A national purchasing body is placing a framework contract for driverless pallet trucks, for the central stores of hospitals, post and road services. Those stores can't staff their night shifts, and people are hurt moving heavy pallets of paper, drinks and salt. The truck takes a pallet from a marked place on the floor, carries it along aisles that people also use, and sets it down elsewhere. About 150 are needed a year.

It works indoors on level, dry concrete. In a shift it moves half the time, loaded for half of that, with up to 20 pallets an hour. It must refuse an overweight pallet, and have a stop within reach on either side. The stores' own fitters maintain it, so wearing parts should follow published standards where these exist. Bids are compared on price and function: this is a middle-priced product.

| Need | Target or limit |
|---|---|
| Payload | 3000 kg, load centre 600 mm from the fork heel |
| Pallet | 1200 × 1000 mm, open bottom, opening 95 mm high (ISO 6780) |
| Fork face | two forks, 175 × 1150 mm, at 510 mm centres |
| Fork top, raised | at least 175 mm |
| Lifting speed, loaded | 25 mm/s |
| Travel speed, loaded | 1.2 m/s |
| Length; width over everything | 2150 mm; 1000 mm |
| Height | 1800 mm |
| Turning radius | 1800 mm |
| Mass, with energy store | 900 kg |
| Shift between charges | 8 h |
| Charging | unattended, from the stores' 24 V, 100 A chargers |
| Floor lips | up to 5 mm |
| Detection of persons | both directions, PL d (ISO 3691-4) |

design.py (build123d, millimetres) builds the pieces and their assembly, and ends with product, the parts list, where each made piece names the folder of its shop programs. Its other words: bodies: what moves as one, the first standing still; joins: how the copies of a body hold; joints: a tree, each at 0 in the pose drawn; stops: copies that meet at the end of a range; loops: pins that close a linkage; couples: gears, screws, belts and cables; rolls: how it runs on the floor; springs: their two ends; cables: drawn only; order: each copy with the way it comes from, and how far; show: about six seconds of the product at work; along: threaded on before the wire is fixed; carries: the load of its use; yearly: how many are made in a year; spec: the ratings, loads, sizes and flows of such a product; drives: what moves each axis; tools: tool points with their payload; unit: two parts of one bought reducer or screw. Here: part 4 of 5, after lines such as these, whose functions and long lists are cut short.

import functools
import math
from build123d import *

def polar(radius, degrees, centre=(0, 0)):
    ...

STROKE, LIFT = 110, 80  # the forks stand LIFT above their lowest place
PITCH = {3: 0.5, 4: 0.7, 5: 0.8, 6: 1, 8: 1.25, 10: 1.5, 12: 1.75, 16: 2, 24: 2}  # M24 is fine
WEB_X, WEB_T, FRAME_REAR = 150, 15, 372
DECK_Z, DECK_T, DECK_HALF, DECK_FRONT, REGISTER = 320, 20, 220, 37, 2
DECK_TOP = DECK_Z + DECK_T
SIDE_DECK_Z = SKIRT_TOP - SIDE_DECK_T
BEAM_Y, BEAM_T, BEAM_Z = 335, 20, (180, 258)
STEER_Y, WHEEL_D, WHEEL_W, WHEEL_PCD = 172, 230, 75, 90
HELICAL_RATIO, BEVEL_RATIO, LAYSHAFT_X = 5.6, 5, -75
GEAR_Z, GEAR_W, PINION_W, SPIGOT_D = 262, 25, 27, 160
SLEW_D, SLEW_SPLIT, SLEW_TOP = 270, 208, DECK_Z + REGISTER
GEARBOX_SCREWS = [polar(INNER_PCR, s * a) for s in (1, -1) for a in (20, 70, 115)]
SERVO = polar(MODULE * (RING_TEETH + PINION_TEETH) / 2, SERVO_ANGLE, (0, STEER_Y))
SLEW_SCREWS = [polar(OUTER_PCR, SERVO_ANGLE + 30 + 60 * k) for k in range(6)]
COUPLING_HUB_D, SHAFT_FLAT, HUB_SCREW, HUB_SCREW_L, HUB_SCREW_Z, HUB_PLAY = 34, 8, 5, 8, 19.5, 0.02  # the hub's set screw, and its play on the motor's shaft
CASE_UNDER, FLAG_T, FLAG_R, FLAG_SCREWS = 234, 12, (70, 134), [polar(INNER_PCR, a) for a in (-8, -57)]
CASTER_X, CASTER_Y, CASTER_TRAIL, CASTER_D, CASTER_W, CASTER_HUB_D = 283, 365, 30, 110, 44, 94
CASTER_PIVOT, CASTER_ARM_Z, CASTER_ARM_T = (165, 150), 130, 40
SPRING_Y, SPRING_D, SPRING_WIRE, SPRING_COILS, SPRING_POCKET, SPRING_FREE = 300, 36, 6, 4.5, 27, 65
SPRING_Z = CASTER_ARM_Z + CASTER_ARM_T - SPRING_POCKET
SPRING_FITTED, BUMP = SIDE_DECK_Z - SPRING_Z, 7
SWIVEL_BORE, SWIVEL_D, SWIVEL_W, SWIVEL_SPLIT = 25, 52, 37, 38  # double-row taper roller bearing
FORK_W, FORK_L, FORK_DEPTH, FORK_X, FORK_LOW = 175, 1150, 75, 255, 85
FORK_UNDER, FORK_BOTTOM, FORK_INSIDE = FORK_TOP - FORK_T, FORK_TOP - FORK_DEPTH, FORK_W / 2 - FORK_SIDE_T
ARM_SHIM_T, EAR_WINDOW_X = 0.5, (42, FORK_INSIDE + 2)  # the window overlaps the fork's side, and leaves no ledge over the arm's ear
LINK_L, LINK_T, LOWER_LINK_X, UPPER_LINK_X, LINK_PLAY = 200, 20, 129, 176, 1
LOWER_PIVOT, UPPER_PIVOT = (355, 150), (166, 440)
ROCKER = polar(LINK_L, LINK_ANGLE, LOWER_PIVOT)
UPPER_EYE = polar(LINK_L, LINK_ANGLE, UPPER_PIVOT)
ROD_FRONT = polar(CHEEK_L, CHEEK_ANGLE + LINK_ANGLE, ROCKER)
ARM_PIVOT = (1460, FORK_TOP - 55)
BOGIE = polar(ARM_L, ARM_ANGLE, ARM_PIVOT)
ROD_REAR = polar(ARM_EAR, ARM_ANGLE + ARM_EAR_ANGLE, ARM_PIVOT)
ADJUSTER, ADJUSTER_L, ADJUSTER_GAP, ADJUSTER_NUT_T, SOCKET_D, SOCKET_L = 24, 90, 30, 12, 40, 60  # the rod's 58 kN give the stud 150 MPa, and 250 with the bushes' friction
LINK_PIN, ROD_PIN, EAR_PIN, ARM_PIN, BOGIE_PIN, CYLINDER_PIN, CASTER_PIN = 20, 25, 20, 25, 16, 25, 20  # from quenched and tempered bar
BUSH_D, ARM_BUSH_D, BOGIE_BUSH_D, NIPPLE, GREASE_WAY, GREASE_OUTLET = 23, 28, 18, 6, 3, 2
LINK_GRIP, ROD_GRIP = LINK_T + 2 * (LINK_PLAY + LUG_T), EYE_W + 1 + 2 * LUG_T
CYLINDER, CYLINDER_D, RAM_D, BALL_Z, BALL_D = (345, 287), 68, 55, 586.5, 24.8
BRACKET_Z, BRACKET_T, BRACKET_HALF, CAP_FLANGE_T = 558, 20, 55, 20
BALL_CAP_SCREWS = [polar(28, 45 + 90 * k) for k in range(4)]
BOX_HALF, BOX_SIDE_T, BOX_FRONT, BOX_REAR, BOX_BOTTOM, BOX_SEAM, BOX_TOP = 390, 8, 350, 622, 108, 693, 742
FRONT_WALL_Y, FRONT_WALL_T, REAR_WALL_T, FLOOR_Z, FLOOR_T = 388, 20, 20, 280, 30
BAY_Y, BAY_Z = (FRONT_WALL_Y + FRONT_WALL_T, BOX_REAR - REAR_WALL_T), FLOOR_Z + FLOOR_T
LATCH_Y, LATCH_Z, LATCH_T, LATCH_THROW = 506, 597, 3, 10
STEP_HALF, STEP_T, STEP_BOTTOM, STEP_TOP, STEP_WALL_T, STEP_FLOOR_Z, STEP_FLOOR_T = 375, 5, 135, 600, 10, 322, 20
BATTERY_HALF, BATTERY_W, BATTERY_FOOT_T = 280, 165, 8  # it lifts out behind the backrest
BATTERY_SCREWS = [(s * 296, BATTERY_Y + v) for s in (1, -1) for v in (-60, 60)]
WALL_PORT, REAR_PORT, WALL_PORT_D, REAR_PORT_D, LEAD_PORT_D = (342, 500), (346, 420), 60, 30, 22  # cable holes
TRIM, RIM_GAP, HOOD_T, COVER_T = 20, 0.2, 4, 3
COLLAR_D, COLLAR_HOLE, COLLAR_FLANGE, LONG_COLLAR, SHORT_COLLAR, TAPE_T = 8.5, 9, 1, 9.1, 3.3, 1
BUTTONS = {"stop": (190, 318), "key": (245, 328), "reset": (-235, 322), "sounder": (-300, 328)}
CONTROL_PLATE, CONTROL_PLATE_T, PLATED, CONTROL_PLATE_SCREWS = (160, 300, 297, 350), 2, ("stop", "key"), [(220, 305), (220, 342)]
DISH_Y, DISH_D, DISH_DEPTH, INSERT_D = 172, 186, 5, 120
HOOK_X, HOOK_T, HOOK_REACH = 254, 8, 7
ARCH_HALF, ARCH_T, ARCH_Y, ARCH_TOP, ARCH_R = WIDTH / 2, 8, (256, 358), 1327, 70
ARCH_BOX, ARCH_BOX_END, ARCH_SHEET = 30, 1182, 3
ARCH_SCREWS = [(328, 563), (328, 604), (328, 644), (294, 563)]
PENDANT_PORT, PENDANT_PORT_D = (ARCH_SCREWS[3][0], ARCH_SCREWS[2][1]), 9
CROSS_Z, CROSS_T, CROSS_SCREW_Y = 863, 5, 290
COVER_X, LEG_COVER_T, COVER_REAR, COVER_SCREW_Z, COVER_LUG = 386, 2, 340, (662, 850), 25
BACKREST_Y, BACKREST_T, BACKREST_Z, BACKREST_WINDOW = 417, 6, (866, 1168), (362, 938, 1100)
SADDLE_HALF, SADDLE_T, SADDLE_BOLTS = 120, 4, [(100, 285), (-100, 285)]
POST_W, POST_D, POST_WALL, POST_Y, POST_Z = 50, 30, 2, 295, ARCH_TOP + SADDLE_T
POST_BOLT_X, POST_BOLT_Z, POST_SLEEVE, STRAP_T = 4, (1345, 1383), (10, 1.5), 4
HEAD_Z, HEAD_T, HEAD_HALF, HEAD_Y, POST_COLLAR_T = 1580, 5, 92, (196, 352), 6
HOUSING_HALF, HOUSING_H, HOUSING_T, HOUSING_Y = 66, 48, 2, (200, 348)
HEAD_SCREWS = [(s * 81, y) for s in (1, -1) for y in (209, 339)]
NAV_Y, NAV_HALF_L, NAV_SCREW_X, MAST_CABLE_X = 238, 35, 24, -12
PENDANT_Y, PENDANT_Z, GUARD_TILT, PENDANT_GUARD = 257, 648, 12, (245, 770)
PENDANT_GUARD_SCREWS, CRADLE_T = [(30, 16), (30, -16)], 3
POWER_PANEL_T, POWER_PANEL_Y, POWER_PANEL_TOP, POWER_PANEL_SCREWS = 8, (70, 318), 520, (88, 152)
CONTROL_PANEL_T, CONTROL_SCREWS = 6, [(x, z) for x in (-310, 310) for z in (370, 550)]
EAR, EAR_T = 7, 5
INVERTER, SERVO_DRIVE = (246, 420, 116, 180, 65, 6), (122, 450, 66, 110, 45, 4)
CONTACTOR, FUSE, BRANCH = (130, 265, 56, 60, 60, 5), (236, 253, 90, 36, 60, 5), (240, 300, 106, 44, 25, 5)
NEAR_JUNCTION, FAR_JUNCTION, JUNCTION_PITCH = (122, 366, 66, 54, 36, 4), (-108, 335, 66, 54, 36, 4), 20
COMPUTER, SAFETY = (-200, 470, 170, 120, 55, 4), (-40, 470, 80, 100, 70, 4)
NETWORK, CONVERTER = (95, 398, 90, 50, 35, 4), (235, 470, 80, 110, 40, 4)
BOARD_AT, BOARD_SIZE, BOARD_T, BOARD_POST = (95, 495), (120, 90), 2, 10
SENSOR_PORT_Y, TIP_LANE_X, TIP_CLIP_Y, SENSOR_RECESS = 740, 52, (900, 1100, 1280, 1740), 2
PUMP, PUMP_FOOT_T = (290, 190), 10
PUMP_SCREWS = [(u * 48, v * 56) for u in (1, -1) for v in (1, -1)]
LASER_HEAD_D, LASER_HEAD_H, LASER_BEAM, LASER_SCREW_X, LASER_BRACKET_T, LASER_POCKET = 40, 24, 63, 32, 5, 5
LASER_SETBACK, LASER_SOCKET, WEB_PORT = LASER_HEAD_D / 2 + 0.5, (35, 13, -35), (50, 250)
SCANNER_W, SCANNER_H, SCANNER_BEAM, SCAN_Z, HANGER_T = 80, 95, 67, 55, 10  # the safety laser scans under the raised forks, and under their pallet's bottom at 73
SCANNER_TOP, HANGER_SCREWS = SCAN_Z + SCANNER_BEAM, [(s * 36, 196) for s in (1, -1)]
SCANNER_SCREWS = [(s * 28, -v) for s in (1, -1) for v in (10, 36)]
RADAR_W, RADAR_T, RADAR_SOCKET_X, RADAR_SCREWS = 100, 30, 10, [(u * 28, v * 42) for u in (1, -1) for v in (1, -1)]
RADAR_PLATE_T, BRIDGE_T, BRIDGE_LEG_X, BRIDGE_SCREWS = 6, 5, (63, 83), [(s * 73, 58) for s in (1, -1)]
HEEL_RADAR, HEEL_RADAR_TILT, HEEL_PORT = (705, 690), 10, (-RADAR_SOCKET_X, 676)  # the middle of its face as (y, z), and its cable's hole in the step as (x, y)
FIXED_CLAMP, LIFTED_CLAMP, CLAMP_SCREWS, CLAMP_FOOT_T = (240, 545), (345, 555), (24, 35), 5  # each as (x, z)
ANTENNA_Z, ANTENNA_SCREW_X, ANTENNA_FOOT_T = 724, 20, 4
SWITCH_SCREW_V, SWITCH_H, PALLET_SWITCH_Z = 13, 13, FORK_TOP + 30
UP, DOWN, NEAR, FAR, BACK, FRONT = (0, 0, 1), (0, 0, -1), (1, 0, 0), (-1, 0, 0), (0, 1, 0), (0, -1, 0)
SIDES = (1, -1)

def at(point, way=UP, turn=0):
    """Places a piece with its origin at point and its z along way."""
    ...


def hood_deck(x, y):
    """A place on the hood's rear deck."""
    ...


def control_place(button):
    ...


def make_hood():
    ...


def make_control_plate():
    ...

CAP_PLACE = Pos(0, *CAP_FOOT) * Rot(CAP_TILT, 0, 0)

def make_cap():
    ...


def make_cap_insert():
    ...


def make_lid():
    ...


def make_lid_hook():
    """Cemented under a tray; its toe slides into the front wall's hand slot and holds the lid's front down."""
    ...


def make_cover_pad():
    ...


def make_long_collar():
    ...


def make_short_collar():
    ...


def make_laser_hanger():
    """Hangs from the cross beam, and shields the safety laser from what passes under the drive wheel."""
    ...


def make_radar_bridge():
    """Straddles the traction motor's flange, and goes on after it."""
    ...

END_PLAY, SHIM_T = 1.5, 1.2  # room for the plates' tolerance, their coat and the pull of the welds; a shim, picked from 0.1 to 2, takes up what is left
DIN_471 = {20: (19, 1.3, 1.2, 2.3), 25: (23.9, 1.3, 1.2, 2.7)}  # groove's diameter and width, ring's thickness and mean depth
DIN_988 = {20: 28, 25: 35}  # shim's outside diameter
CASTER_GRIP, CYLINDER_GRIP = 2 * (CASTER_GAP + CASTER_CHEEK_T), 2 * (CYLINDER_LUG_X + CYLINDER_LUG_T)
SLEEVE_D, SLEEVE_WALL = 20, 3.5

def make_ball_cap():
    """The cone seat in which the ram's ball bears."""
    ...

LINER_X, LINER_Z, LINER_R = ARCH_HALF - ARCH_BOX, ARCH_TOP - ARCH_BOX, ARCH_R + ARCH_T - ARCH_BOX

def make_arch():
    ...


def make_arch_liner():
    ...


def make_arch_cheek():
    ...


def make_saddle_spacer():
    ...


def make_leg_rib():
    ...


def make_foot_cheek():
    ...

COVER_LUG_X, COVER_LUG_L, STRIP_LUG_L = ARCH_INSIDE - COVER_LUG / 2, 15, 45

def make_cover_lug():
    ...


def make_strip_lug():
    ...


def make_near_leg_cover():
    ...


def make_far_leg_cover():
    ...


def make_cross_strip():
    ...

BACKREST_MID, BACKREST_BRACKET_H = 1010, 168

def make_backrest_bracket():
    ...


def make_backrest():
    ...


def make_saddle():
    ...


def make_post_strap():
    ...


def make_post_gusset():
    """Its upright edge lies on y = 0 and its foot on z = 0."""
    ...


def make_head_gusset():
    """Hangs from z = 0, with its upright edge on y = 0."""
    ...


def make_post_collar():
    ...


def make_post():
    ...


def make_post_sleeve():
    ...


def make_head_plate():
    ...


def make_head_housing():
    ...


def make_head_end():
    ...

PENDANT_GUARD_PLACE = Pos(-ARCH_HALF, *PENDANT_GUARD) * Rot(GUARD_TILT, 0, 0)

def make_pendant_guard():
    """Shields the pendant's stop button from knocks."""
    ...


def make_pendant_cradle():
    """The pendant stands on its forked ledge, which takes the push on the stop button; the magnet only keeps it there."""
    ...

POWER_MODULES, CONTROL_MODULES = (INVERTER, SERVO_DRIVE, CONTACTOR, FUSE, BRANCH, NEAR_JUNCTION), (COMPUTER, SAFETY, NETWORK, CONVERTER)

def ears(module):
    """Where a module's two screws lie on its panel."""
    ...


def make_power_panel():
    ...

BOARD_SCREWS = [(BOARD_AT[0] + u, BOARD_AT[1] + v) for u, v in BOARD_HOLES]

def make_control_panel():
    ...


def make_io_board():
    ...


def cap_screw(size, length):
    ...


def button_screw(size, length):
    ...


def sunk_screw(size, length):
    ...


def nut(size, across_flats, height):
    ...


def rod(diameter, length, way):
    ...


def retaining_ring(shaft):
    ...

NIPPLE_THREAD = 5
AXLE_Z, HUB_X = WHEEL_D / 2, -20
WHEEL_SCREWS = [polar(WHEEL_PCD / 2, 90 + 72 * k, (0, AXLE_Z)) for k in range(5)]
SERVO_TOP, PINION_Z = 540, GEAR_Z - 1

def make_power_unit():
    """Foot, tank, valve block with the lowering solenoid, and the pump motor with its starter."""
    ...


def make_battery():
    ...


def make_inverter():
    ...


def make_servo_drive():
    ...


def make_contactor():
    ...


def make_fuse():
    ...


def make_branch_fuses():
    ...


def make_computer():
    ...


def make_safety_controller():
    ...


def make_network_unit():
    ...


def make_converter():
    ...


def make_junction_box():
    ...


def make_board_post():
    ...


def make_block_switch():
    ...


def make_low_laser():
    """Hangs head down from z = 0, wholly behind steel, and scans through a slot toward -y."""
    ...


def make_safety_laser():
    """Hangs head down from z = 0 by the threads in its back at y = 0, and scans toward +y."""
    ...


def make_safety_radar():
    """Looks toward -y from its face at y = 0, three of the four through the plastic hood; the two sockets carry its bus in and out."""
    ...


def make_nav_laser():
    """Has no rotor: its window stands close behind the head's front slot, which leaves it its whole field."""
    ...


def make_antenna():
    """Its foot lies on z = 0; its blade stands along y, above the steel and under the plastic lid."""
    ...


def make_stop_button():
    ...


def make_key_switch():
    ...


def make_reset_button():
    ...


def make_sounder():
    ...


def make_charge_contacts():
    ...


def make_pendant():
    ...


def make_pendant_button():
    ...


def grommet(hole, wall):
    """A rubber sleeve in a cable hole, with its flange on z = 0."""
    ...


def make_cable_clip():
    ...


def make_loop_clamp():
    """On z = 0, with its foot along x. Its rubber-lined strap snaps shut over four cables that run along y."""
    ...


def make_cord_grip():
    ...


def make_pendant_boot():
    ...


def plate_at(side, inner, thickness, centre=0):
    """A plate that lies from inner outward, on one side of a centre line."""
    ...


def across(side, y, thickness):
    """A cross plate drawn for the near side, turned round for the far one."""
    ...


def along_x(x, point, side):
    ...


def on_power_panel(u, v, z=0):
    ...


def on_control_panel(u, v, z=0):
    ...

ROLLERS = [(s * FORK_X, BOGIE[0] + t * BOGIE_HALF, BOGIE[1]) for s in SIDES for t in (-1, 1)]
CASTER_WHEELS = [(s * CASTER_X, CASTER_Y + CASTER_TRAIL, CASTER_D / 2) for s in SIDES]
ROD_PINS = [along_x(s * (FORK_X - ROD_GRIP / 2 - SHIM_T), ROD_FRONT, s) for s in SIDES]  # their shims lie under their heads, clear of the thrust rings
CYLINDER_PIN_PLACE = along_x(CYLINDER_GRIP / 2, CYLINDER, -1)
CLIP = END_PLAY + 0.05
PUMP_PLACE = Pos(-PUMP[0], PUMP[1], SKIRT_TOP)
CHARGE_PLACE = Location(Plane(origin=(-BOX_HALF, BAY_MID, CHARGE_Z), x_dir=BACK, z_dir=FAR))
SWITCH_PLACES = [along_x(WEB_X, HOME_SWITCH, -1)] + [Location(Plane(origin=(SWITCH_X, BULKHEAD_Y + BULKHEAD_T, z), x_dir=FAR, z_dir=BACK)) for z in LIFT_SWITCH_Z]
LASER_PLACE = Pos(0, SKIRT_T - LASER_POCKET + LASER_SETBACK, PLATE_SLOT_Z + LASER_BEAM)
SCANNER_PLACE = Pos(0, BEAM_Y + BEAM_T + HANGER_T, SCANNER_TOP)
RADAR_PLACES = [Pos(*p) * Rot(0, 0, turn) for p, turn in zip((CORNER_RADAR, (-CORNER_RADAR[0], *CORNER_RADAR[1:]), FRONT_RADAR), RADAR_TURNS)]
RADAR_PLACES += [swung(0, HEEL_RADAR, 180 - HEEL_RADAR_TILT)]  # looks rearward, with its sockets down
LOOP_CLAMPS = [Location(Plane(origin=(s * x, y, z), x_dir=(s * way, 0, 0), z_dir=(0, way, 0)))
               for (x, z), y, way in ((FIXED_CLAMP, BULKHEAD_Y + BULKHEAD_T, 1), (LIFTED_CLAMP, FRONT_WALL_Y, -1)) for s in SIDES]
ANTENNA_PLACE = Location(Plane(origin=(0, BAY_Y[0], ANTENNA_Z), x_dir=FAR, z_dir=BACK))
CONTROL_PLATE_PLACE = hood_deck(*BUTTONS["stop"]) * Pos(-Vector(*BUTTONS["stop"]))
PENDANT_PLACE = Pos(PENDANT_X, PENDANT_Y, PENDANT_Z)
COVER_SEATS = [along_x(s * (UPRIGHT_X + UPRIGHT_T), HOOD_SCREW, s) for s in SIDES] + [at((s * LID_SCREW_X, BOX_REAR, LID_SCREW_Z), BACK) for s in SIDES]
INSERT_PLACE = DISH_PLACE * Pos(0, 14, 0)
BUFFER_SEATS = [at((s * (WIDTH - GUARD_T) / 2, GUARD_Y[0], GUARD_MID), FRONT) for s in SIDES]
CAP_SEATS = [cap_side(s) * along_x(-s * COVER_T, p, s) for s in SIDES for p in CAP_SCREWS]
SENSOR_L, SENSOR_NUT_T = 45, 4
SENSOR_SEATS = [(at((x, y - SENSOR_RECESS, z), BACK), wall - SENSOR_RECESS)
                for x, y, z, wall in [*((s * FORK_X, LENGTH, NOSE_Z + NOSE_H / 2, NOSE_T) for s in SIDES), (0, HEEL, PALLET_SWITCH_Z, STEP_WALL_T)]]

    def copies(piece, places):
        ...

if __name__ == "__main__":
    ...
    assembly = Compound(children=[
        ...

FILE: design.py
        *copies(retaining_ring(CYLINDER_PIN), [CYLINDER_PIN_PLACE * Pos(0, 0, CYLINDER_GRIP + CLIP)] + [p * Pos(0, 0, ROD_GRIP + CLIP) for p in ROD_PINS]),  # Circlip 25
        Pos(0, CYLINDER[0], BRACKET_Z + BRACKET_T) * make_ball_cap(),  # Ball cap-1
        *copies(cap_screw(10, 40), [Pos(x, CYLINDER[0] + y, BRACKET_Z + BRACKET_T + CAP_FLANGE_T) for x, y in BALL_CAP_SCREWS]),  # Ball cap screw
        PUMP_PLACE * make_power_unit(),  # Power unit-1
        *copies(cap_screw(8, 20), [PUMP_PLACE * Pos(u, v, PUMP_FOOT_T) for u, v in PUMP_SCREWS]),  # Power unit screw

        Pos() * make_battery(),  # Battery-1
        *copies(cap_screw(10, 20), [Pos(*p, BAY_Z + BATTERY_FOOT_T) for p in BATTERY_SCREWS]),  # Battery screw
        CHARGE_PLACE * make_charge_contacts(),  # Charging contacts-1
        *copies(button_screw(6, 14), [CHARGE_PLACE * Pos(s * 62, 0, 8) for s in SIDES]),  # Contact screw
        Pos(DECK_HALF, 0, 0) * make_power_panel(),  # Power panel-1
        *copies(cap_screw(8, 20), [on_power_panel(y, DECK_Z + DECK_T / 2) for y in POWER_PANEL_SCREWS]),  # Power panel screw
        on_power_panel(*INVERTER[:2]) * make_inverter(),  # Traction inverter-1
        on_power_panel(*SERVO_DRIVE[:2]) * make_servo_drive(),  # Steering drive-1
        on_power_panel(*CONTACTOR[:2]) * make_contactor(),  # Main contactor-1
        on_power_panel(*FUSE[:2]) * make_fuse(),  # Main fuse-1
        on_power_panel(*BRANCH[:2]) * make_branch_fuses(),  # Branch fuses-1
        *copies(make_junction_box(), [on_power_panel(*NEAR_JUNCTION[:2]), Pos(*FAR_JUNCTION[:2], DECK_TOP)]),  # Junction box
        *copies(cap_screw(6, 12), [on_power_panel(*p, EAR_T) for p in ears(INVERTER)]),  # Inverter screw
        *copies(cap_screw(5, 12), [on_power_panel(*p, EAR_T) for p in ears(CONTACTOR) + ears(FUSE) + ears(BRANCH)]),  # Contactor screw
        *copies(cap_screw(4, 10), [on_power_panel(*p, EAR_T) for p in ears(SERVO_DRIVE)] + [on_control_panel(*p, EAR_T) for m in CONTROL_MODULES for p in ears(m)]
                + [on_power_panel(*p, EAR_T) for p in ears(NEAR_JUNCTION)] + [Pos(*p, DECK_TOP + EAR_T) for p in ears(FAR_JUNCTION)]),  # Module screw
        Pos(0, BOX_REAR, 0) * make_control_panel(),  # Control panel-1
        *copies(cap_screw(6, 16), [on_control_panel(*p) for p in CONTROL_SCREWS]),  # Control panel screw
        on_control_panel(*COMPUTER[:2]) * make_computer(),  # Navigation computer-1
        on_control_panel(*SAFETY[:2]) * make_safety_controller(),  # Safety controller-1
        on_control_panel(*NETWORK[:2]) * make_network_unit(),  # Network unit-1
        on_control_panel(*CONVERTER[:2]) * make_converter(),  # Converter-1
        *copies(make_board_post(), [on_control_panel(*p) for p in BOARD_SCREWS]),  # Board post
        on_control_panel(*BOARD_AT, BOARD_POST) * make_io_board(),  # IO board-1
        *copies(cap_screw(3, 6), [on_control_panel(*p, BOARD_POST + BOARD_T) for p in BOARD_SCREWS]),  # Board screw
        *copies(make_block_switch(), SWITCH_PLACES),  # Limit switch
        *copies(cap_screw(4, 12), [p * Pos(0, s * SWITCH_SCREW_V, 4) for p in SWITCH_PLACES for s in SIDES]),  # Switch screw
        LASER_PLACE * make_low_laser(),  # Obstacle laser-1
        *copies(cap_screw(5, 10), [LASER_PLACE * at((s * LASER_SCREW_X, 0, -5), DOWN) for s in SIDES]),  # Laser screw
        Pos(0, BEAM_Y + BEAM_T, 0) * make_laser_hanger(),  # Laser hanger-1
        *copies(cap_screw(8, 25), [at((x, BEAM_Y + BEAM_T + HANGER_T, z), BACK) for x, z in HANGER_SCREWS]),  # Hanger screw
        SCANNER_PLACE * make_safety_laser(),  # Safety laser-1
        *copies(cap_screw(5, 16), [SCANNER_PLACE * at((u, -HANGER_T, v), FRONT) for u, v in SCANNER_SCREWS]),  # Scanner screw
        Pos() * make_radar_bridge(),  # Radar bridge-1
        *copies(cap_screw(6, 16), [Pos(*p, DECK_TOP + BRIDGE_T) for p in BRIDGE_SCREWS]),  # Bridge screw
        *copies(make_safety_radar(), RADAR_PLACES),  # Safety radar
        *copies(cap_screw(4, 30), [p * at((u, 5, v), FRONT) for p in RADAR_PLACES for u, v in RADAR_SCREWS]),  # Radar screw
        ANTENNA_PLACE * make_antenna(),  # Antenna-1
        *copies(cap_screw(4, 10), [ANTENNA_PLACE * Pos(s * ANTENNA_SCREW_X, 0, ANTENNA_FOOT_T) for s in SIDES]),  # Antenna screw
        *copies(make_loop_clamp(), LOOP_CLAMPS),  # Loop clamp
        *copies(cap_screw(5, 12), [p * Pos(u, 0, CLAMP_FOOT_T) for p in LOOP_CLAMPS for u in CLAMP_SCREWS]),  # Loop clamp screw
        *copies(rod(12, SENSOR_L, DOWN), [place for place, _ in SENSOR_SEATS]),  # Photo sensor
        *copies(nut(12, 17, SENSOR_NUT_T), [place * Pos(0, 0, -wall - SENSOR_NUT_T) for place, wall in SENSOR_SEATS]),  # Sensor nut
        *copies(grommet(WALL_PORT_D, FRONT_WALL_T), [at((s * WALL_PORT[0], FRONT_WALL_Y, WALL_PORT[1]), FRONT) for s in SIDES]),  # Wall grommet
        *copies(grommet(REAR_PORT_D, REAR_WALL_T), [at((s * REAR_PORT[0], BOX_REAR, REAR_PORT[1]), BACK) for s in SIDES]),  # Trunk grommet
        *copies(grommet(LEAD_PORT_D, WEB_T), [along_x(WEB_X + WEB_T, WEB_PORT, 1)] + [Pos(x, SENSOR_PORT_Y, STEP_FLOOR_Z + STEP_FLOOR_T) for x in (-FORK_X, 0, FORK_X)]),  # Lead grommet
        at((*HEEL_PORT, STEP_TOP - STEP_T), DOWN) * grommet(LEAD_PORT_D, STEP_T),  # Step grommet-1
        *copies(make_cable_clip(), [Pos(s * FORK_X + TIP_LANE_X, y, FORK_UNDER) for s in SIDES for y in TIP_CLIP_Y]),  # Cable clip

        Pos() * make_hood(),  # Hood-1
        *copies(make_cover_pad(), COVER_SEATS),  # Cover pad
        *copies(make_long_collar(), COVER_SEATS + BUFFER_SEATS),  # Long collar
        *copies(button_screw(6, 20), [p * Pos(0, 0, LONG_COLLAR + COLLAR_FLANGE) for p in COVER_SEATS]),  # Cover screw
        control_place("stop") * make_stop_button(),  # Stop button-1
        control_place("key") * make_key_switch(),  # Key switch-1
        control_place("reset") * make_reset_button(),  # Reset button-1
        control_place("sounder") * make_sounder(),  # Sounder-1
        *copies(nut(22, 27, 5), [hood_deck(*p) * Pos(0, 0, -HOOD_T - 5) for p in BUTTONS.values()]),  # Control nut
        CONTROL_PLATE_PLACE * make_control_plate(),  # Control plate-1
        *copies(button_screw(4, 12), [hood_deck(*p) * Pos(0, 0, CONTROL_PLATE_T) for p in CONTROL_PLATE_SCREWS]),  # Control plate screw
        *copies(nut(4, 7, 5), [hood_deck(*p) * at((0, 0, -HOOD_T), DOWN) for p in CONTROL_PLATE_SCREWS]),  # Control plate nut
        CAP_PLACE * make_cap(),  # Cap-1
        INSERT_PLACE * rod(INSERT_D - 10, TAPE_T, UP),  # Insert tape-1
        INSERT_PLACE * Pos(0, 0, TAPE_T) * make_cap_insert(),  # Cap insert-1
        *copies(make_short_collar(), CAP_SEATS),  # Short collar
        *copies(button_screw(6, 12), [p * Pos(0, 0, SHORT_COLLAR + COLLAR_FLANGE) for p in CAP_SEATS]),  # Cap screw
        Pos() * make_lid(),  # Lid-1
        *copies(make_lid_hook(), [plate_at(s, HOOK_X, HOOK_T) for s in SIDES]),  # Lid hook

        Pos() * make_arch(),  # Arch-1
        Pos() * make_arch_liner(),  # Arch liner-1
        *copies(make_saddle_spacer(), [Pos(*p, LINER_Z + ARCH_SHEET) for p in SADDLE_BOLTS]),  # Saddle spacer
        *copies(make_arch_cheek(), [Pos(0, y, 0) for y in (ARCH_Y[0], ARCH_Y[1] - ARCH_SHEET)]),  # Arch cheek
        *copies(make_leg_rib(), [Pos(s * (ARCH_HALF - 9), ARCH_Y[0] - 6, 0) for s in SIDES]),  # Leg rib
        *copies(make_foot_cheek(), [across(s, ARCH_Y[0] - 6, 6) for s in SIDES]),  # Foot cheek
        *copies(make_cover_lug(), [Pos(s * COVER_LUG_X, ARCH_Y[0] + LEG_COVER_T, COVER_SCREW_Z[0]) for s in SIDES]),  # Cover lug
        *copies(make_strip_lug(), [Pos(s * COVER_LUG_X, ARCH_Y[0] + LEG_COVER_T, COVER_SCREW_Z[1]) for s in SIDES]),  # Strip lug
        *copies(make_backrest_bracket(), [Pos(0, 0, BACKREST_MID) * Rot(0, a, 0) for a in (0, 180)]),  # Backrest bracket
        Pos(0, BACKREST_Y, 0) * make_backrest(),  # Backrest-1
        *copies(sunk_screw(8, 30), [along_x(s * ARCH_HALF, p, s) for s in SIDES for p in ARCH_SCREWS]),  # Arch screw
        Pos(0, 0, CROSS_Z) * make_cross_strip(),  # Cross strip-1
        *copies(button_screw(6, 16), [Pos(s * COVER_LUG_X, CROSS_SCREW_Y, CROSS_Z + CROSS_T) for s in SIDES]),  # Strip screw
        Pos() * make_near_leg_cover(),  # Near leg cover-1
        Pos() * make_far_leg_cover(),  # Far leg cover-1
        *copies(button_screw(6, 12), [at((s * COVER_LUG_X, ARCH_Y[0], z), FRONT) for s in SIDES for z in COVER_SCREW_Z]),  # Leg cover screw
        Pos() * make_saddle(),  # Saddle-1
        *copies(make_post_strap(), [Pos(POST_BOLT_X, y, 0) for y in (POST_Y - POST_D / 2 - STRAP_T, POST_Y + POST_D / 2)]),  # Post strap
        Pos(POST_BOLT_X - 12 - STRAP_T, POST_Y - POST_D / 2, POST_Z) * make_post_gusset(),  # Post gusset-1
        Pos(0, POST_Y, HEAD_Z - POST_COLLAR_T) * make_post_collar(),  # Post collar-1
        Pos(-STRAP_T / 2, POST_Y - POST_D / 2, HEAD_Z - POST_COLLAR_T) * make_head_gusset(),  # Head gusset-1
        *copies(button_screw(8, 45), [Pos(*p, POST_Z) for p in SADDLE_BOLTS]),  # Saddle screw
        *copies(nut(8, 13, 9.2), [at((*p, LINER_Z), DOWN) for p in SADDLE_BOLTS]),  # Saddle nut
        Pos(0, POST_Y, 0) * make_post(),  # Post-1
        *copies(make_post_sleeve(), [at((POST_BOLT_X, POST_Y - POST_D / 2, z), BACK) for z in POST_BOLT_Z]),  # Post sleeve
        *copies(button_screw(6, 50), [at((POST_BOLT_X, POST_Y - POST_D / 2 - STRAP_T, z), FRONT) for z in POST_BOLT_Z]),  # Post screw
        Pos(0, 0, HEAD_Z) * make_head_plate(),  # Head plate-1
        Pos(0, NAV_Y, HEAD_Z + HEAD_T) * make_nav_laser(),  # Navigation laser-1
        *copies(button_screw(4, 12), [at((s * NAV_SCREW_X, NAV_Y, HEAD_Z), DOWN) for s in SIDES]),  # Navigation screw
        Pos(0, 0, HEAD_Z + HEAD_T) * make_head_housing(),  # Head housing-1
        *copies(make_head_end(), [Pos(0, y, HEAD_Z + HEAD_T) for y in (HOUSING_Y[0] - HOUSING_T, HOUSING_Y[1])]),  # Head end
        *copies(button_screw(6, 16), [at((*p, HEAD_Z), DOWN) for p in HEAD_SCREWS]),  # Head screw
        *copies(nut(6, 10, 7), [Pos(*p, HEAD_Z + HEAD_T + HOUSING_T) for p in HEAD_SCREWS] + [at((POST_BOLT_X, POST_Y + POST_D / 2 + STRAP_T, z), BACK) for z in POST_BOLT_Z]),  # Mast nut
        PENDANT_GUARD_PLACE * make_pendant_guard(),  # Pendant guard-1
        *copies(button_screw(5, 10), [PENDANT_GUARD_PLACE * along_x(-2, p, -1) for p in PENDANT_GUARD_SCREWS]),  # Pendant guard screw
        along_x(-ARCH_HALF, PENDANT_PORT, -1) * make_cord_grip(),  # Cord grip-1
        Pos(0, PENDANT_Y, PENDANT_Z) * make_pendant_cradle(),  # Pendant cradle-1
        PENDANT_PLACE * make_pendant(),  # Pendant-1
        PENDANT_PLACE * make_pendant_button(),  # Pendant button-1
        PENDANT_PLACE * make_pendant_boot(),  # Pendant boot-1
    ])


# ---------------------------------------------------------------- product
RED, BLACK, YELLOW, BLACK_PLASTIC, ZINC = "#ee1410 paint", "#2a2b2e paint", "#f2cc0c paint", "#27282a plastic", "zinc steel"
S235, S355, ALLOY = "mild steel S235", "structural steel S355", "alloy steel 42CrMo4"


def made(material, finish, *names):
    return {n: {"folder": n.lower().replace(" ", "_"), "material": material, "finish": finish} for n in names}


def unit(name, parts, material="steel"):
    """The parts of one bought unit: {piece: (grams, finish, threads)}."""
    return {n: {"bought": name, "material": material, "grams": p[0], "finish": p[1], **({"threads": p[2]} if len(p) > 2 else {})} for n, p in parts.items()}


def thread(size, start, end, male=False, pitch=None):
    return {"male": male, "d": size, "pitch": pitch or PITCH[size], "from": list(start), "to": list(end)}


def tapped_down(size, centres, top, bottom):
    return [thread(size, (*c, top), (*c, bottom)) for c in centres]


ROLLER = "pallet truck roller 80 x 85 for 6204 bearings, cast polyurethane of 92 Shore A bonded to a steel hub, 800 kg"
CONTROL_THREAD = [thread(22, (0, 0, 0), (0, 0, -24), True, 1)]
# Screws and studs are class 8.8, and the lug screws 10.9. Set screws, and the screws in turning parts and of the steering, go in with thread locker.
STANDARD = {
    "Front plate screw": "ISO10642 M10x20", "Guard screw": "ISO7380 M6x30", "Buffer screw": "ISO7380 M6x18", "Wheel screw": "ISO4762 M12x30", "Gearbox screw": "ISO4762 M10x65",
    "Slewing screw": "ISO4762 M10x40", "Motor screw": "ISO4762 M10x30", "Flag screw": "ISO4762 M8x25", "Stop pin": "ISO2338 20x60", "Servo screw": "ISO4762 M6x25",
    "End screw": "ISO4762 M8x16", "Droop screw": "ISO4762 M12x100", "Bearing inner ring": "BEARING 6204", "Bearing outer ring": "BEARING 6204", "Service screw": "ISO7380 M5x8",
    "Latch screw": "ISO7380 M4x8", "Lug screw": "ISO4762 M16x90", "Keeper screw": "ISO7380 M6x16",
    "Bogie screw": "ISO4026 M6x20", "Ball cap screw": "ISO4762 M10x40", "Power unit screw": "ISO4762 M8x20", "Battery screw": "ISO4762 M10x20", "Contact screw": "ISO7380 M6x14",
    "Power panel screw": "ISO4762 M8x20", "Inverter screw": "ISO4762 M6x12", "Contactor screw": "ISO4762 M5x12", "Module screw": "ISO4762 M4x10", "Control panel screw": "ISO4762 M6x16",
    "Board screw": "ISO4762 M3x6", "Switch screw": "ISO4762 M4x12", "Laser screw": "ISO4762 M5x10", "Cover screw": "ISO7380 M6x20", "Cap screw": "ISO7380 M6x12",
    "Arch screw": "ISO10642 M8x30", "Strip screw": "ISO7380 M6x16", "Leg cover screw": "ISO7380 M6x12", "Saddle screw": "ISO7380 M8x45", "Saddle nut": "ISO7040 M8",
    "Post screw": "ISO7380 M6x50", "Navigation screw": "ISO7380 M4x12", "Head screw": "ISO7380 M6x16", "Mast nut": "ISO7040 M6", "Pendant guard screw": "ISO7380 M5x10",
    "Stay screw": "ISO4762 M6x20", "Ear screw": "ISO4026 M8x30", "Droop nut": "ISO4032 M12", "Antenna screw": "ISO4762 M4x10", "Loop clamp screw": "ISO4762 M5x12",
    "Control plate screw": "ISO7380 M4x12", "Control plate nut": "ISO10511 M4", "Bogie nut": "ISO4035 M6", "Hanger screw": "ISO4762 M8x25", "Scanner screw": "ISO4762 M5x16",
    "Bridge screw": "ISO4762 M6x16", "Radar screw": "ISO4762 M4x30", "Coupling screw": "ISO4026 M5x8",
}
PIECES = {
    **made(S355, RED, "Deck", "Web", "Cross beam", "Cylinder lug", "Link lug", "Side deck", "Bulkhead", "Upright", "Link post", "Caster lug", "Caster arm", "Kingpin", "Caster cheek",
           "Rear wall", "Bay floor", "Front wall", "Rocker lug", "Link ear", "Bracket plate", "Bracket gusset", "Fork side", "Inner fork side", "Fork top", "Rocker shaft", "Lower link", "Rod cheek",
           "Upper link", "Rod eye", "Rod socket", "Push rod", "Roller arm"),
    **made(S235, RED, "Front rail", "Near skirt", "Far skirt", "Arch seat", "Near stay", "Far stay", "Laser bracket", "Front plate", "Guard shoe", "Near side", "Far side", "Top rail",
           "Fork nose", "Step shell", "Step wall", "Step floor", "Service cover", "Door", "Door strip", "Pin keeper", "Laser hanger", "Radar plate", "Radar bridge", "Heel bracket"),
    **made(S235, BLACK, "Arch", "Arch liner", "Saddle spacer", "Arch cheek", "Leg rib", "Foot cheek", "Cover lug", "Strip lug", "Backrest bracket", "Backrest", "Cross strip", "Near leg cover",
           "Far leg cover", "Post gusset", "Post", "Post sleeve", "Post collar", "Head gusset", "Head plate", "Head housing", "Head end", "Pendant cradle", "Control plate"),
    **made(S235, YELLOW, "Pendant guard"),
    **made(S235, ZINC, "Guard spacer", "End washer", "Bump sleeve", "Bearing spacer", "Switch flag", "Flag shim"),
    **made(S355, ZINC, "Steering flag"),
    **made(S355, BLACK, "Saddle", "Post strap"),
    **made(S355, "blackened steel", "Bogie plate"),
    **made(S355, "steel", "Caster hub"),
    **made(ALLOY, RED, "Arm pin"),
    **made(ALLOY, "steel", "Link pin", "Rod pin", "Caster pin", "Cylinder pin", "Caster axle", "Cross pin", "Ear pin", "Roller axle", "Ball cap", "Ring gear", "Pinion"),
    **made("TPU", "#1c1c1c plastic", "Caster tread"),
    **made("rubber EPDM", "black rubber", "Cover pad", "Guard buffer"),
    **made("spring steel", "blackened steel", "Caster spring"),
    **made("ABS", BLACK_PLASTIC, "Hood", "Cap", "Cap insert", "Lid", "Lid hook"),
    **made("aluminium 5052-H32", "aluminium", "Power panel", "Control panel"),
    **made("aluminium 6061-T6", "aluminium", "Long collar", "Short collar"),
    **made("acetal (POM)", "black plastic", "Thrust ring"),
    **made("FR4", "green plastic", "IO board"),
    **{name: {"bought": size, "finish": ZINC} for name, size in STANDARD.items()},
    **{f"Circlip {d}": {"bought": f"retaining ring DIN 471 {d} x {DIN_471[d][2]}, circlip", "material": "spring steel", "finish": "blackened steel", "flexible": True} for d in (20, 25)},
    **{f"Shim {d}": {"bought": f"shim washer DIN 988 {d} x {outside} x {SHIM_T}", "material": "steel", "finish": "steel"} for d, outside in DIN_988.items()},
    **{piece: {"bought": f"wrapped bush ISO 3547 {size}, steel and bronze with PTFE", "material": "steel", "finish": "bronze"}
       for piece, size in (("Link bush", "20x23x20"), ("Caster bush", "20x23x30"), ("Shaft bush", "70x75x30"))},
    **{piece: {"bought": f"wrapped bimetal bush ISO 3547 {size}, steel and bronze with grease pockets, 140 MPa oscillating", "material": "steel", "finish": "bronze"}
       for piece, size in (("Rod bush", "25x28x30"), ("Ear bush", "20x23x20"), ("Arm bush", "25x28x20"), ("Bogie bush", "16x18x8"))},
    "Arm shim": {"bought": f"shim washer DIN 988 {ARM_PIN} x {DIN_988[ARM_PIN]} x {ARM_SHIM_T}", "material": "steel", "finish": "steel"},
    **unit("grease nipple DIN 71412 A M6 x 1", {"Grease nipple": (3, ZINC, [thread(NIPPLE, (0, 0, 0), (0, 0, -NIPPLE_THREAD), True)])}),
    **unit("flush grease nipple M6 x 1, funnel type", {"Flush nipple": (1, ZINC, [thread(NIPPLE, (0, 0, 0), (0, 0, -NIPPLE_THREAD - 2), True)])}),
    **unit("threaded rod DIN 976 M24 x 2 x 90, class 8.8", {"Adjuster stud": (285, ZINC, [thread(ADJUSTER, (0, 0, 0), (0, 0, -ADJUSTER_L), True)])}),
    **unit("thin lock nut ISO 8675 M24 x 2", {"Adjuster nut": (62, ZINC, [thread(ADJUSTER, (0, 0, 0), (0, 0, ADJUSTER_NUT_T))])}),
    **unit("serrated flange bolt DIN 6921 M6 x 20", {"Flag bolt": (8, ZINC, [thread(6, (0, 0, 0), (0, 0, -20), True)])}),
    **unit("hub of a curved-tooth coupling, size 24, bore 20 with flat", {"Coupling hub": (140, "steel", [thread(HUB_SCREW, (COUPLING_HUB_D / 2, 0, HUB_SCREW_Z), (SHAFT_FLAT, 0, HUB_SCREW_Z))])}),
    **unit("sleeve of a curved-tooth coupling, size 24, 30 N m, peak 90, for 0.4 mm of offset", {"Coupling sleeve": (45, "black plastic")}, "PA6-GF30"),
    **unit("parallel key DIN 6885 6x6x25", {"Pinion key": (5, "steel")}),
    **unit("helical bevel wheel gearbox 28:1, 550 N m", {
        "Gearbox case": (17000, "dark grey paint", tapped_down(10, GEARBOX_SCREWS, GEAR_Z, GEAR_Z - 20) + tapped_down(8, FLAG_SCREWS, CASE_UNDER, CASE_UNDER + 16)),
        "Gearbox input": (220, "steel"), "Gearbox layshaft": (2050, "steel"),
        "Gearbox output": (4200, "steel", tapped_down(12, [(y, z - AXLE_Z) for y, z in WHEEL_SCREWS], HUB_X, HUB_X - 16))}),
    **unit("polyurethane drive wheel 230 x 75 on an iron rim, 1800 kg", {"Drive wheel": (8500, "black rubber")}),
    **unit("sealed four-point slewing bearing 160 x 270 x 35", {"Slewing inner ring": (3200, "steel"), "Slewing outer ring": (5600, "steel", tapped_down(10, SLEW_SCREWS, SLEW_TOP, 290))}),
    **unit("sealed double-row taper roller bearing 25 x 52 x 37, 65 kN static", {"Swivel inner ring": (170, "steel"), "Swivel outer ring": (190, "steel")}),
    **unit(ROLLER, {"Roller hub": (1130, "steel")}),
    **unit(ROLLER, {"Roller tread": (190, "#1c1c1c plastic")}, "polyurethane"),

    **unit("AC traction motor 24 V 2.2 kW 2800 rpm with 20 N m spring brake and safety encoder", {
        "Traction stator": (17000, "aluminium"), "Traction rotor": (6800, "steel"), "Traction brake": (2600, "blackened steel"), "Traction encoder": (250, "blue plastic")}),
    **unit("servo motor 24 V 400 W with safety encoder and planetary reducer 50:1", {
        "Steering reducer": (3100, "aluminium"), "Steering motor": (1500, "black paint"), "Steering shaft": (480, "steel", [thread(8, (0, 0, PINION_Z + 0.5), (0, 0, PINION_Z + 18))])}),
    **unit("hydraulic plunger cylinder 55 x 110, 250 bar", {"Cylinder barrel": (2300, "black paint"), "Cylinder ram": (3200, "chrome")}),
    **unit("hydraulic power unit 24 V 1.5 kW, 3.6 l/min, with starter, check and lowering valves, pressure-compensated lowering regulator of 3.6 l/min, relief valve at 200 bar and load pressure sensor", {"Power unit": (14000, "dark grey paint")}),
    **unit("LiFePO4 battery 24 V 200 Ah with protection board, thermistor, fuse, key-switched main relay, charging relay, CAN and keyed sockets", {"Battery": (60000, "dark grey paint")}),
    **unit("charging contact block 24 V 100 A", {"Charging contacts": (600, "brass")}, "brass"),
    **unit("AC traction inverter 24 V 300 A with brake output", {"Traction inverter": (2200, "dark blue paint")}, "aluminium"),
    **unit("servo drive 24 V 60 A", {"Steering drive": (450, "black paint")}, "aluminium"),
    **unit("main contactor 24 V 300 A", {"Main contactor": (650, "black plastic")}, "PA6-GF30 V0"),
    **unit("fuse holder with fuse 250 A", {"Main fuse": (180, "black plastic")}, "PA6-GF30 V0"),
    **unit("fuse block with fuses 80 A and 30 A, negative bus and two keyed outlets", {"Branch fuses": (220, "black plastic")}, "PA6-GF30 V0"),
    **unit("fanless navigation computer 24 V 25 W", {"Navigation computer": (1500, "aluminium")}, "aluminium"),
    **unit("two-channel safety controller 24 V 5 W with two radar buses", {"Safety controller": (450, "yellow plastic")}, "PC-ABS V0"),
    **unit("network switch with power over Ethernet and Wi-Fi client 24 V 5 W", {"Network unit": (250, "dark grey paint")}, "aluminium"),
    **unit("Wi-Fi blade antenna 2.4 and 5 GHz with SMA socket", {"Antenna": (20, "black plastic")}, "ABS"),
    **unit("isolated converter 24 V to 24 V 150 W", {"Converter": (500, "aluminium")}, "aluminium"),
    **unit("passive junction box 24 V 12 A, nine keyed sockets", {"Junction box": (180, "black plastic")}, "PBT-GF30"),
    **unit("hexagon spacer M3 x 10, male and female", {"Board post": (2, "brass", [thread(3, (0, 0, 0), (0, 0, -5), True), thread(3, (0, 0, BOARD_POST), (0, 0, BOARD_POST - 7))])}, "brass"),
    **unit("inductive proximity switch 24 V, flush, 8 mm range", {"Limit switch": (20, "orange plastic")}, "PBT-GF30"),
    **unit("compact obstacle laser scanner 24 V 4 W, with switched warning and stop fields", {"Obstacle laser": (250, "black plastic")}, "PC"),
    **unit("safety laser scanner 80 x 80 x 95, PL d, 24 V 6 W, two outputs and switched fields", {
        "Safety laser": (500, "#f2cc0c plastic", [thread(5, (u, 0, v), (u, 9, v)) for u, v in SCANNER_SCREWS])}, "PC"),
    **unit("safety radar 60 GHz for vehicles, PL d, 24 V 2 W, 100 x 20 degrees, 5 m, switched fields", {"Safety radar": (300, "black plastic")}, "PA6-GF30"),
    **unit("solid-state 3D navigation laser 6 W, 120 x 60 degrees, power over Ethernet", {"Navigation laser": (330, "black plastic", [thread(4, (s * NAV_SCREW_X, 0, 0), (s * NAV_SCREW_X, 0, 9)) for s in SIDES])}, "PC"),
    **unit("photoelectric sensor M12 24 V", {"Photo sensor": (20, "chrome", [thread(12, (0, 0, 0), (0, 0, -SENSOR_L), True, 1)])}, "brass"),
    **unit("emergency stop button 22 mm, two channels, 24 V", {"Stop button": (60, "#ee1410 plastic", CONTROL_THREAD)}, "PC"),
    **unit("key switch 22 mm 24 V", {"Key switch": (70, "chrome", CONTROL_THREAD)}, "zinc"),
    **unit("reset button with warning lamp 22 mm 24 V", {"Reset button": (35, "black plastic", CONTROL_THREAD)}, "PC"),
    **unit("sounder 22 mm 24 V", {"Sounder": (30, "black plastic", CONTROL_THREAD)}, "PC"),
    **unit("lock nut M12 x 1", {"Sensor nut": (3, "brass", [thread(12, (0, 0, 0), (0, 0, 4), False, 1)])}, "brass"),
    **unit("panel nut M22 x 1", {"Control nut": (10, "brass", [thread(22, (0, 0, 0), (0, 0, 5), False, 1)])}, "brass"),
    **{piece: {"bought": f"rubber grommet for a {d} mm hole", "material": "rubber", "finish": "black rubber"}
       for piece, d in (("Wall grommet", WALL_PORT_D), ("Trunk grommet", REAR_PORT_D), ("Lead grommet", LEAD_PORT_D))},
    "Step grommet": {"bought": f"rubber grommet for a {LEAD_PORT_D} mm hole in {STEP_T} mm sheet", "material": "rubber", "finish": "black rubber"},
    **unit("bond-on cable clip 3.5 mm", {"Cable clip": (0.4, "black plastic")}, "PA6"),
    **unit("strain relief clamp for four cables, rubber lined", {"Loop clamp": (18, "black plastic")}, "PA6"),
    **unit("strain relief grommet for a 6 mm cable", {"Cord grip": (1, "black rubber")}, "rubber"),
    **unit("double-sided foam tape, disc 110 x 1", {"Insert tape": (7, "dark grey plastic")}, "foam"),
    **unit("flush paddle latch", {"Paddle latch": (310, "chrome"), "Latch bolt": (20, "chrome")}, "stainless steel 304"),
    **unit("pendant 24 V with stop button and 60 N holding magnet", {
        "Pendant": (220, "#f2cc0c plastic", [thread(20, (0, 0, 76), (0, 0, 64), False, 1.5), thread(16, (0, 0, 0), (0, 0, 12), False, 1.5)]),
        "Pendant button": (20, "#ee1410 plastic", [thread(20, (0, 0, 76), (0, 0, 66), True, 1.5)]), "Pendant boot": (15, "black plastic", [thread(16, (0, 0, 0), (0, 0, 10), True, 1.5)])}, "PC"),
}


def c(piece, *numbers):
    return [f"{piece}-{k}" for k in numbers or (1,)]


def first(count, piece):
    return c(piece, *range(1, count + 1))


def ones(*pieces):
    return [f"{piece}-1" for piece in pieces]


def clips(*numbers):
    """The shim and the circlip at the end of these pins."""
    return c("Shim 20", *numbers) + c("Circlip 20", *numbers)


def joined(kind, piece, other, *pairs):
    return [[f"{piece}-{a}", f"{other}-{b}", kind] for a, b in pairs or [(1, 1)]]


EACH, ON_ONE, TWO_EACH = [(1, 1), (2, 2)], [(1, 1), (2, 1)], [(1, 1), (2, 1), (3, 2), (4, 2)]
FOUR_ON_ONE, FOUR_EACH = [(k, 1) for k in (1, 2, 3, 4)], [(k, k) for k in (1, 2, 3, 4)]
HANDS = [("near", 1, 1), ("far", 2, -1)]
ROLLER_NAMES = [f"{hand} {end} roller" for hand in ("near", "far") for end in ("front", "rear")]

LOAD_WELDMENT = (ones("Rear wall", "Bay floor", "Front wall", "Near side", "Far side", "Bracket plate", "Step shell", "Step wall", "Step floor", "Heel bracket")
                 + [n for p in ("Top rail", "Bracket gusset", "Fork side", "Inner fork side", "Fork top", "Fork nose") for n in first(2, p)] + first(4, "Link ear"))
BODIES = {
    "frame": ["Deck-1"],
    "steered unit": ones("Gearbox case", "Ring gear", "Slewing inner ring", "Steering flag") + first(6, "Gearbox screw") + first(2, "Flag screw"),
    "drive wheel": ones("Gearbox output", "Drive wheel") + first(5, "Wheel screw"),
    "layshaft": ones("Gearbox layshaft"),
    "traction rotor": ones("Gearbox input", "Coupling sleeve", "Traction rotor", "Coupling screw") + first(2, "Coupling hub"),
    "pinion": ones("Steering shaft", "Pinion key", "Pinion", "End washer", "End screw"),
    "barrel": ones("Cylinder barrel"),
    "ram": ones("Cylinder ram"),
    "rocker": ones("Rocker shaft") + first(4, "Rod cheek") + c("Shim 25", 2, 3) + c("Circlip 25", 2, 3) + [n for p in ("Lower link", "Link bush", "Rod pin", "Thrust ring") for n in first(2, p)],
    "load frame": LOAD_WELDMENT + c("Link pin", 5, 6) + clips(5, 6) + [n for p in ("Cover pad", "Long collar", "Cover screw") for n in c(p, 3, 4)] + c("Module screw", *range(3, 11)) + first(3, "Photo sensor") + first(3, "Sensor nut")
                  + first(2, "Wall grommet") + first(2, "Trunk grommet") + c("Lead grommet", 2, 3, 4) + first(8, "Cable clip")
                  + ones("Step grommet") + c("Safety radar", 4) + c("Radar screw", 13, 14, 15, 16)
                  + ones("Switch flag", "Flag shim") + first(2, "Flag bolt") + first(4, "Arm shim") + c("Loop clamp", 3, 4) + c("Loop clamp screw", 5, 6, 7, 8)
                  + ones("Service cover", "Door", "Paddle latch", "Ball cap", "Battery", "Charging contacts", "Control panel", "Navigation computer", "Safety controller", "Network unit",
                         "Converter", "IO board", "Lid", "Antenna")
                  + [n for p in ("Door strip", "Rocker lug", "Shaft bush", "Arm pin", "Pin keeper", "Contact screw", "Antenna screw", "Lid hook") for n in first(2, p)]
                  + [n for p in ("Service screw", "Latch screw", "Lug screw", "Keeper screw", "Ball cap screw", "Battery screw", "Control panel screw", "Board post", "Board screw") for n in first(4, p)],
    "latch bolt": ones("Latch bolt"),
}
JOINS = [
    # MAG fillet welds of the drive frame
    *joined("weld", "Web", "Deck", *ON_ONE), *joined("weld", "Web", "Cross beam", *ON_ONE), *joined("weld", "Cylinder lug", "Cross beam", *ON_ONE), *joined("weld", "Cylinder lug", "Deck", *ON_ONE),
    *joined("weld", "Link lug", "Cross beam", *ON_ONE), *joined("weld", "Web", "Front rail", *ON_ONE), *joined("weld", "Side deck", "Web", *EACH), *joined("weld", "Side deck", "Front rail", *ON_ONE),
    *joined("weld", "Near skirt", "Side deck"), *joined("weld", "Far skirt", "Side deck", (1, 2)), *joined("weld", "Near skirt", "Front rail"), *joined("weld", "Far skirt", "Front rail"),
    *joined("weld", "Bulkhead", "Side deck", *EACH), *joined("weld", "Bulkhead", "Web", *EACH), *joined("weld", "Upright", "Side deck", *EACH), *joined("weld", "Upright", "Bulkhead", *EACH),
    *joined("weld", "Arch seat", "Upright", *EACH), *joined("weld", "Link post", "Deck", *FOUR_ON_ONE),
    *joined("weld", "Caster lug", "Side deck", *TWO_EACH), *joined("weld", "Laser bracket", "Front plate"), *joined("weld", "Radar plate", "Side deck", *EACH),
    *joined("weld", "Caster cheek", "Kingpin", *TWO_EACH),
    # of the load frame, door, rods and rocker
    *joined("weld", "Bay floor", "Rear wall"), *joined("weld", "Bay floor", "Front wall"), *(j for side in ("Near side", "Far side") for wall in ("Rear wall", "Front wall", "Bay floor") for j in joined("weld", side, wall)),
    *joined("weld", "Top rail", "Near side"), *joined("weld", "Top rail", "Far side", (2, 1)), *joined("weld", "Top rail", "Front wall", *ON_ONE),
    *(j for side in ("Fork side", "Inner fork side") for other, pairs in (("Rear wall", ON_ONE), ("Fork top", EACH), ("Fork nose", EACH), ("Step floor", ON_ONE)) for j in joined("weld", side, other, *pairs)),
    *joined("weld", "Link ear", "Front wall", *FOUR_ON_ONE), *joined("weld", "Bracket plate", "Front wall"), *joined("weld", "Bracket gusset", "Front wall", *ON_ONE),
    *joined("weld", "Bracket gusset", "Bracket plate", *ON_ONE),
    *joined("weld", "Rod socket", "Rod eye", (1, 1), (3, 2)), *joined("weld", "Rod socket", "Push rod", (2, 1), (4, 2)),
    *joined("weld", "Fork nose", "Fork top", *EACH), *joined("weld", "Step floor", "Rear wall"),
    *joined("weld", "Step shell", "Rear wall"), *joined("weld", "Step wall", "Step shell"), *joined("weld", "Heel bracket", "Step shell"), *joined("weld", "Fork top", "Step wall", *ON_ONE),
    *joined("weld", "Door strip", "Door"), *joined("weld", "Door strip", "Near side", (2, 1)), *joined("weld", "Lower link", "Rocker shaft", *ON_ONE), *joined("weld", "Rod cheek", "Rocker shaft", *FOUR_ON_ONE),
    # of the arch and mast
    *joined("weld", "Saddle spacer", "Arch liner", *ON_ONE), *joined("weld", "Arch cheek", "Arch", *ON_ONE), *joined("weld", "Arch cheek", "Arch liner", *ON_ONE), *joined("weld", "Leg rib", "Arch", *ON_ONE), *joined("weld", "Foot cheek", "Arch", *ON_ONE),
    *joined("weld", "Cover lug", "Arch", *ON_ONE), *joined("weld", "Strip lug", "Arch", *ON_ONE), *joined("weld", "Backrest bracket", "Arch", *ON_ONE), *joined("weld", "Backrest bracket", "Backrest", *ON_ONE),
    *joined("weld", "Post strap", "Saddle", *ON_ONE), *joined("weld", "Post gusset", "Saddle"), *joined("weld", "Post sleeve", "Post", *ON_ONE),
    *joined("weld", "Post", "Head plate"), *joined("weld", "Post collar", "Head plate"), *joined("weld", "Post collar", "Post"), *joined("weld", "Head gusset", "Post"),
    *joined("weld", "Head gusset", "Post collar"), *joined("weld", "Head end", "Head housing", *ON_ONE), *joined("weld", "Pendant cradle", "Arch"),
    # pressed, moulded and glued
    *joined("press", "Stop pin", "Web", (1, 2)), *joined("press", "Stop pin", "Cross beam", (2, 1)), *joined("press", "Shaft bush", "Rocker lug", *EACH), *joined("press", "Link bush", "Lower link", *EACH),
    *joined("press", "Link bush", "Upper link", (3, 1), (4, 2), (5, 1), (6, 2)), *joined("press", "Rod bush", "Rod eye", *EACH), *joined("press", "Caster bush", "Caster arm", *EACH),
    *joined("press", "Ear bush", "Roller arm", *FOUR_EACH), *joined("press", "Roller axle", "Bogie plate", (1, 1), (1, 2), (2, 1), (2, 2), (3, 3), (3, 4), (4, 3), (4, 4)),
    *joined("press", "Arm bush", "Roller arm", *FOUR_EACH), *joined("press", "Bogie bush", "Bogie plate", *FOUR_EACH), *joined("glue", "Lid hook", "Lid", *ON_ONE),
    *joined("press", "Coupling hub", "Gearbox input"),
    *joined("press", "Bearing outer ring", "Roller hub", *((k, (k + 1) // 2) for k in range(1, 9))), *joined("press", "Bearing outer ring", "Caster hub", (9, 1), (10, 1), (11, 2), (12, 2)),
    *joined("press", "Swivel outer ring", "Caster arm", *EACH), *joined("overmould", "Caster tread", "Caster hub", *EACH),
    *joined("snap", "Circlip 20", "Link pin", *((k, k) for k in range(1, 7))), *joined("snap", "Circlip 20", "Caster axle", (7, 1), (8, 2)),
    *joined("snap", "Circlip 20", "Caster pin", (9, 1), (10, 2)), *joined("snap", "Circlip 25", "Cylinder pin"), *joined("snap", "Circlip 25", "Rod pin", (2, 1), (3, 2)),
    *joined("press", "Wall grommet", "Front wall", *ON_ONE), *joined("press", "Trunk grommet", "Rear wall", *ON_ONE), *joined("press", "Lead grommet", "Web"),
    *joined("press", "Lead grommet", "Step floor", (2, 1), (3, 1), (4, 1)), *joined("press", "Step grommet", "Step shell"), *joined("glue", "Cable clip", "Fork top", *((k + 1, k // 4 + 1) for k in range(8))),
    *joined("press", "Cord grip", "Arch"), *joined("glue", "Insert tape", "Cap"), *joined("glue", "Cap insert", "Insert tape"),
    *joined("glue", "Cover pad", "Upright", *EACH), *joined("glue", "Cover pad", "Rear wall", (3, 1), (4, 1)), *joined("magnet", "Pendant", "Pendant cradle"),
]


def hinge(name, on, moves, point, axis=NEAR, **more):
    return {"name": name, "type": "hinge", "on": on, "moves": moves, "at": list(point), "axis": list(axis), **more}


JOINTS = [
    hinge("steering", "frame", "steered unit", (0, STEER_Y, 305), UP, range=[-90, 90]),
    hinge("traction", "steered unit", "drive wheel", (0, STEER_Y, AXLE_Z)),
    hinge("layshaft", "steered unit", "layshaft", (LAYSHAFT_X, STEER_Y, 210), UP),
    hinge("traction rotor", "steered unit", "traction rotor", (0, STEER_Y, 440), UP),
    hinge("pinion", "frame", "pinion", (*SERVO, DECK_TOP), UP),
    hinge("cylinder foot", "frame", "barrel", (0, *CYLINDER)),
    {"name": "lift", "type": "slide", "on": "barrel", "moves": "ram", "at": [0, CYLINDER[0], 440], "axis": list(UP), "range": [-LIFT, STROKE - LIFT]},
    hinge("lower links", "frame", "rocker", (0, *LOWER_PIVOT)),
    hinge("rocker shaft", "rocker", "load frame", (0, *ROCKER)),
    # The door is an access panel that stands hooked on its sill; unlatched, it is tilted out by its paddle and lifted off.
    {"name": "latch", "type": "slide", "on": "load frame", "moves": "latch bolt", "at": [BOX_HALF - 15, LATCH_Y, LATCH_Z + 40], "axis": list(UP), "range": [-LATCH_THROW, 0], "holds_by": ["Latch bolt-1", "Paddle latch-1"]},
]
LOOPS = [{"between": ["ram", "load frame"], "type": "ball", "at": [0, CYLINDER[0], BALL_Z], "axis": list(NEAR)}]
SPRINGS, STOPS = [], []
SPRING_LEVER = SPRING_Y - CASTER_PIVOT[0]
CASTER_SWING = [0, round(math.degrees(BUMP / (SPRING_LEVER + SLEEVE_D / 2)), 1)]
for hand, k, s in HANDS:
    pair, rollers = (2 * k - 1, 2 * k), range(4 * k - 3, 4 * k + 1)
    wheel = (2 * k + 7, 2 * k + 8)
    BODIES |= {
        f"{hand} upper link": c("Upper link", k) + c("Link bush", k + 2, k + 4),
        f"{hand} rod": c("Rod eye", k) + c("Adjuster stud", k) + c("Adjuster nut", *pair) + c("Push rod", k) + c("Rod bush", k) + c("Ear pin", k) + c("Ear screw", *pair)
                       + c("Rod socket", *pair) + c("Grease nipple", k + 8),
        f"{hand} roller arm": c("Roller arm", *pair) + c("Cross pin", k) + c("Arm bush", *pair) + c("Ear bush", *pair) + c("Bogie screw", *pair) + c("Bogie nut", *pair)
                              + c("Grease nipple", *rollers) + c("Flush nipple", *pair),
        f"{hand} bogie": c("Bogie plate", *pair) + c("Bogie bush", *pair) + c("Roller axle", *pair) + c("Bearing inner ring", *rollers) + c("Bearing spacer", *rollers),
        **{ROLLER_NAMES[n - 1]: c("Roller hub", n) + c("Roller tread", n) + c("Bearing outer ring", 2 * n - 1, 2 * n) for n in pair},
        f"{hand} caster arm": c("Caster arm", k) + c("Caster bush", k) + c("Bump sleeve", k) + c("Droop screw", k) + c("Droop nut", k) + c("Caster spring", k) + c("Swivel outer ring", k),
        f"{hand} caster fork": c("Kingpin", k) + c("Caster cheek", *pair) + c("Caster axle", k) + clips(k + 6) + c("Bearing inner ring", *wheel) + c("Swivel inner ring", k)
                               + c("Bearing spacer", *wheel) + c("End washer", k + 1) + c("End screw", k + 1),
        f"{hand} caster wheel": c("Caster hub", k) + c("Caster tread", k) + c("Bearing outer ring", *wheel),
    }
    JOINTS += [
        hinge(f"{hand} upper link", "frame", f"{hand} upper link", (s * (UPPER_LINK_X + LINK_T / 2), *UPPER_PIVOT)),
        hinge(f"{hand} rod", "rocker", f"{hand} rod", (s * FORK_X, *ROD_FRONT)),
        hinge(f"{hand} roller arm", "load frame", f"{hand} roller arm", (s * FORK_X, *ARM_PIVOT)),
        hinge(f"{hand} bogie", f"{hand} roller arm", f"{hand} bogie", (s * FORK_X, *BOGIE), holds_by="load"),
        *(hinge(ROLLER_NAMES[n - 1], f"{hand} bogie", ROLLER_NAMES[n - 1], ROLLERS[n - 1]) for n in pair),
        hinge(f"{hand} caster arm", "frame", f"{hand} caster arm", (s * CASTER_X, *CASTER_PIVOT), range=CASTER_SWING),
        hinge(f"{hand} caster swivel", f"{hand} caster arm", f"{hand} caster fork", (s * CASTER_X, CASTER_Y, CASTER_ARM_Z + SWIVEL_W / 2), UP),
        hinge(f"{hand} caster wheel", f"{hand} caster fork", f"{hand} caster wheel", CASTER_WHEELS[k - 1]),
    ]
    LOOPS += [{"between": [f"{hand} upper link", "load frame"], "at": [s * (UPPER_LINK_X + LINK_T / 2), *UPPER_EYE], "axis": list(NEAR)},
              {"between": [f"{hand} rod", f"{hand} roller arm"], "at": [s * FORK_X, *ROD_REAR], "axis": list(NEAR)}]
    SPRINGS.append({"copy": f"Caster spring-{k}", "from": [f"{hand} caster arm", [s * CASTER_X, SPRING_Y, SPRING_Z]], "to": ["frame", [s * CASTER_X, SPRING_Y, SIDE_DECK_Z]]})
    STOPS += [{"joint": f"{hand} caster arm", "at": end, "between": [f"{piece}-{k}", f"Side deck-{k}"]} for end, piece in zip(CASTER_SWING, ("Droop screw", "Bump sleeve"))]


def put(copies, way=None, travel=60, **more):
    step = {"put": [copies] if isinstance(copies, str) else copies, **more}
    return step | {"from": [round(v, 4) for v in way], "travel": travel} if way else step


def group(name, *steps):
    return {"group": name, "steps": list(steps)}


def sideways(side, travel, then):
    """Out along x, and then clear."""
    return [[side * travel, 0, 0], list(then)]


def leaning(angle):
    """The direction that lies angle above +y."""
    return (0, *polar(1, angle))


def wheel_group(name, bearing, *steps):
    return group(name, *steps, *(put([f"Bearing inner ring-{n}", f"Bearing outer ring-{n}"], way, 20) for n, way in ((bearing, NEAR), (bearing + 1, FAR))))
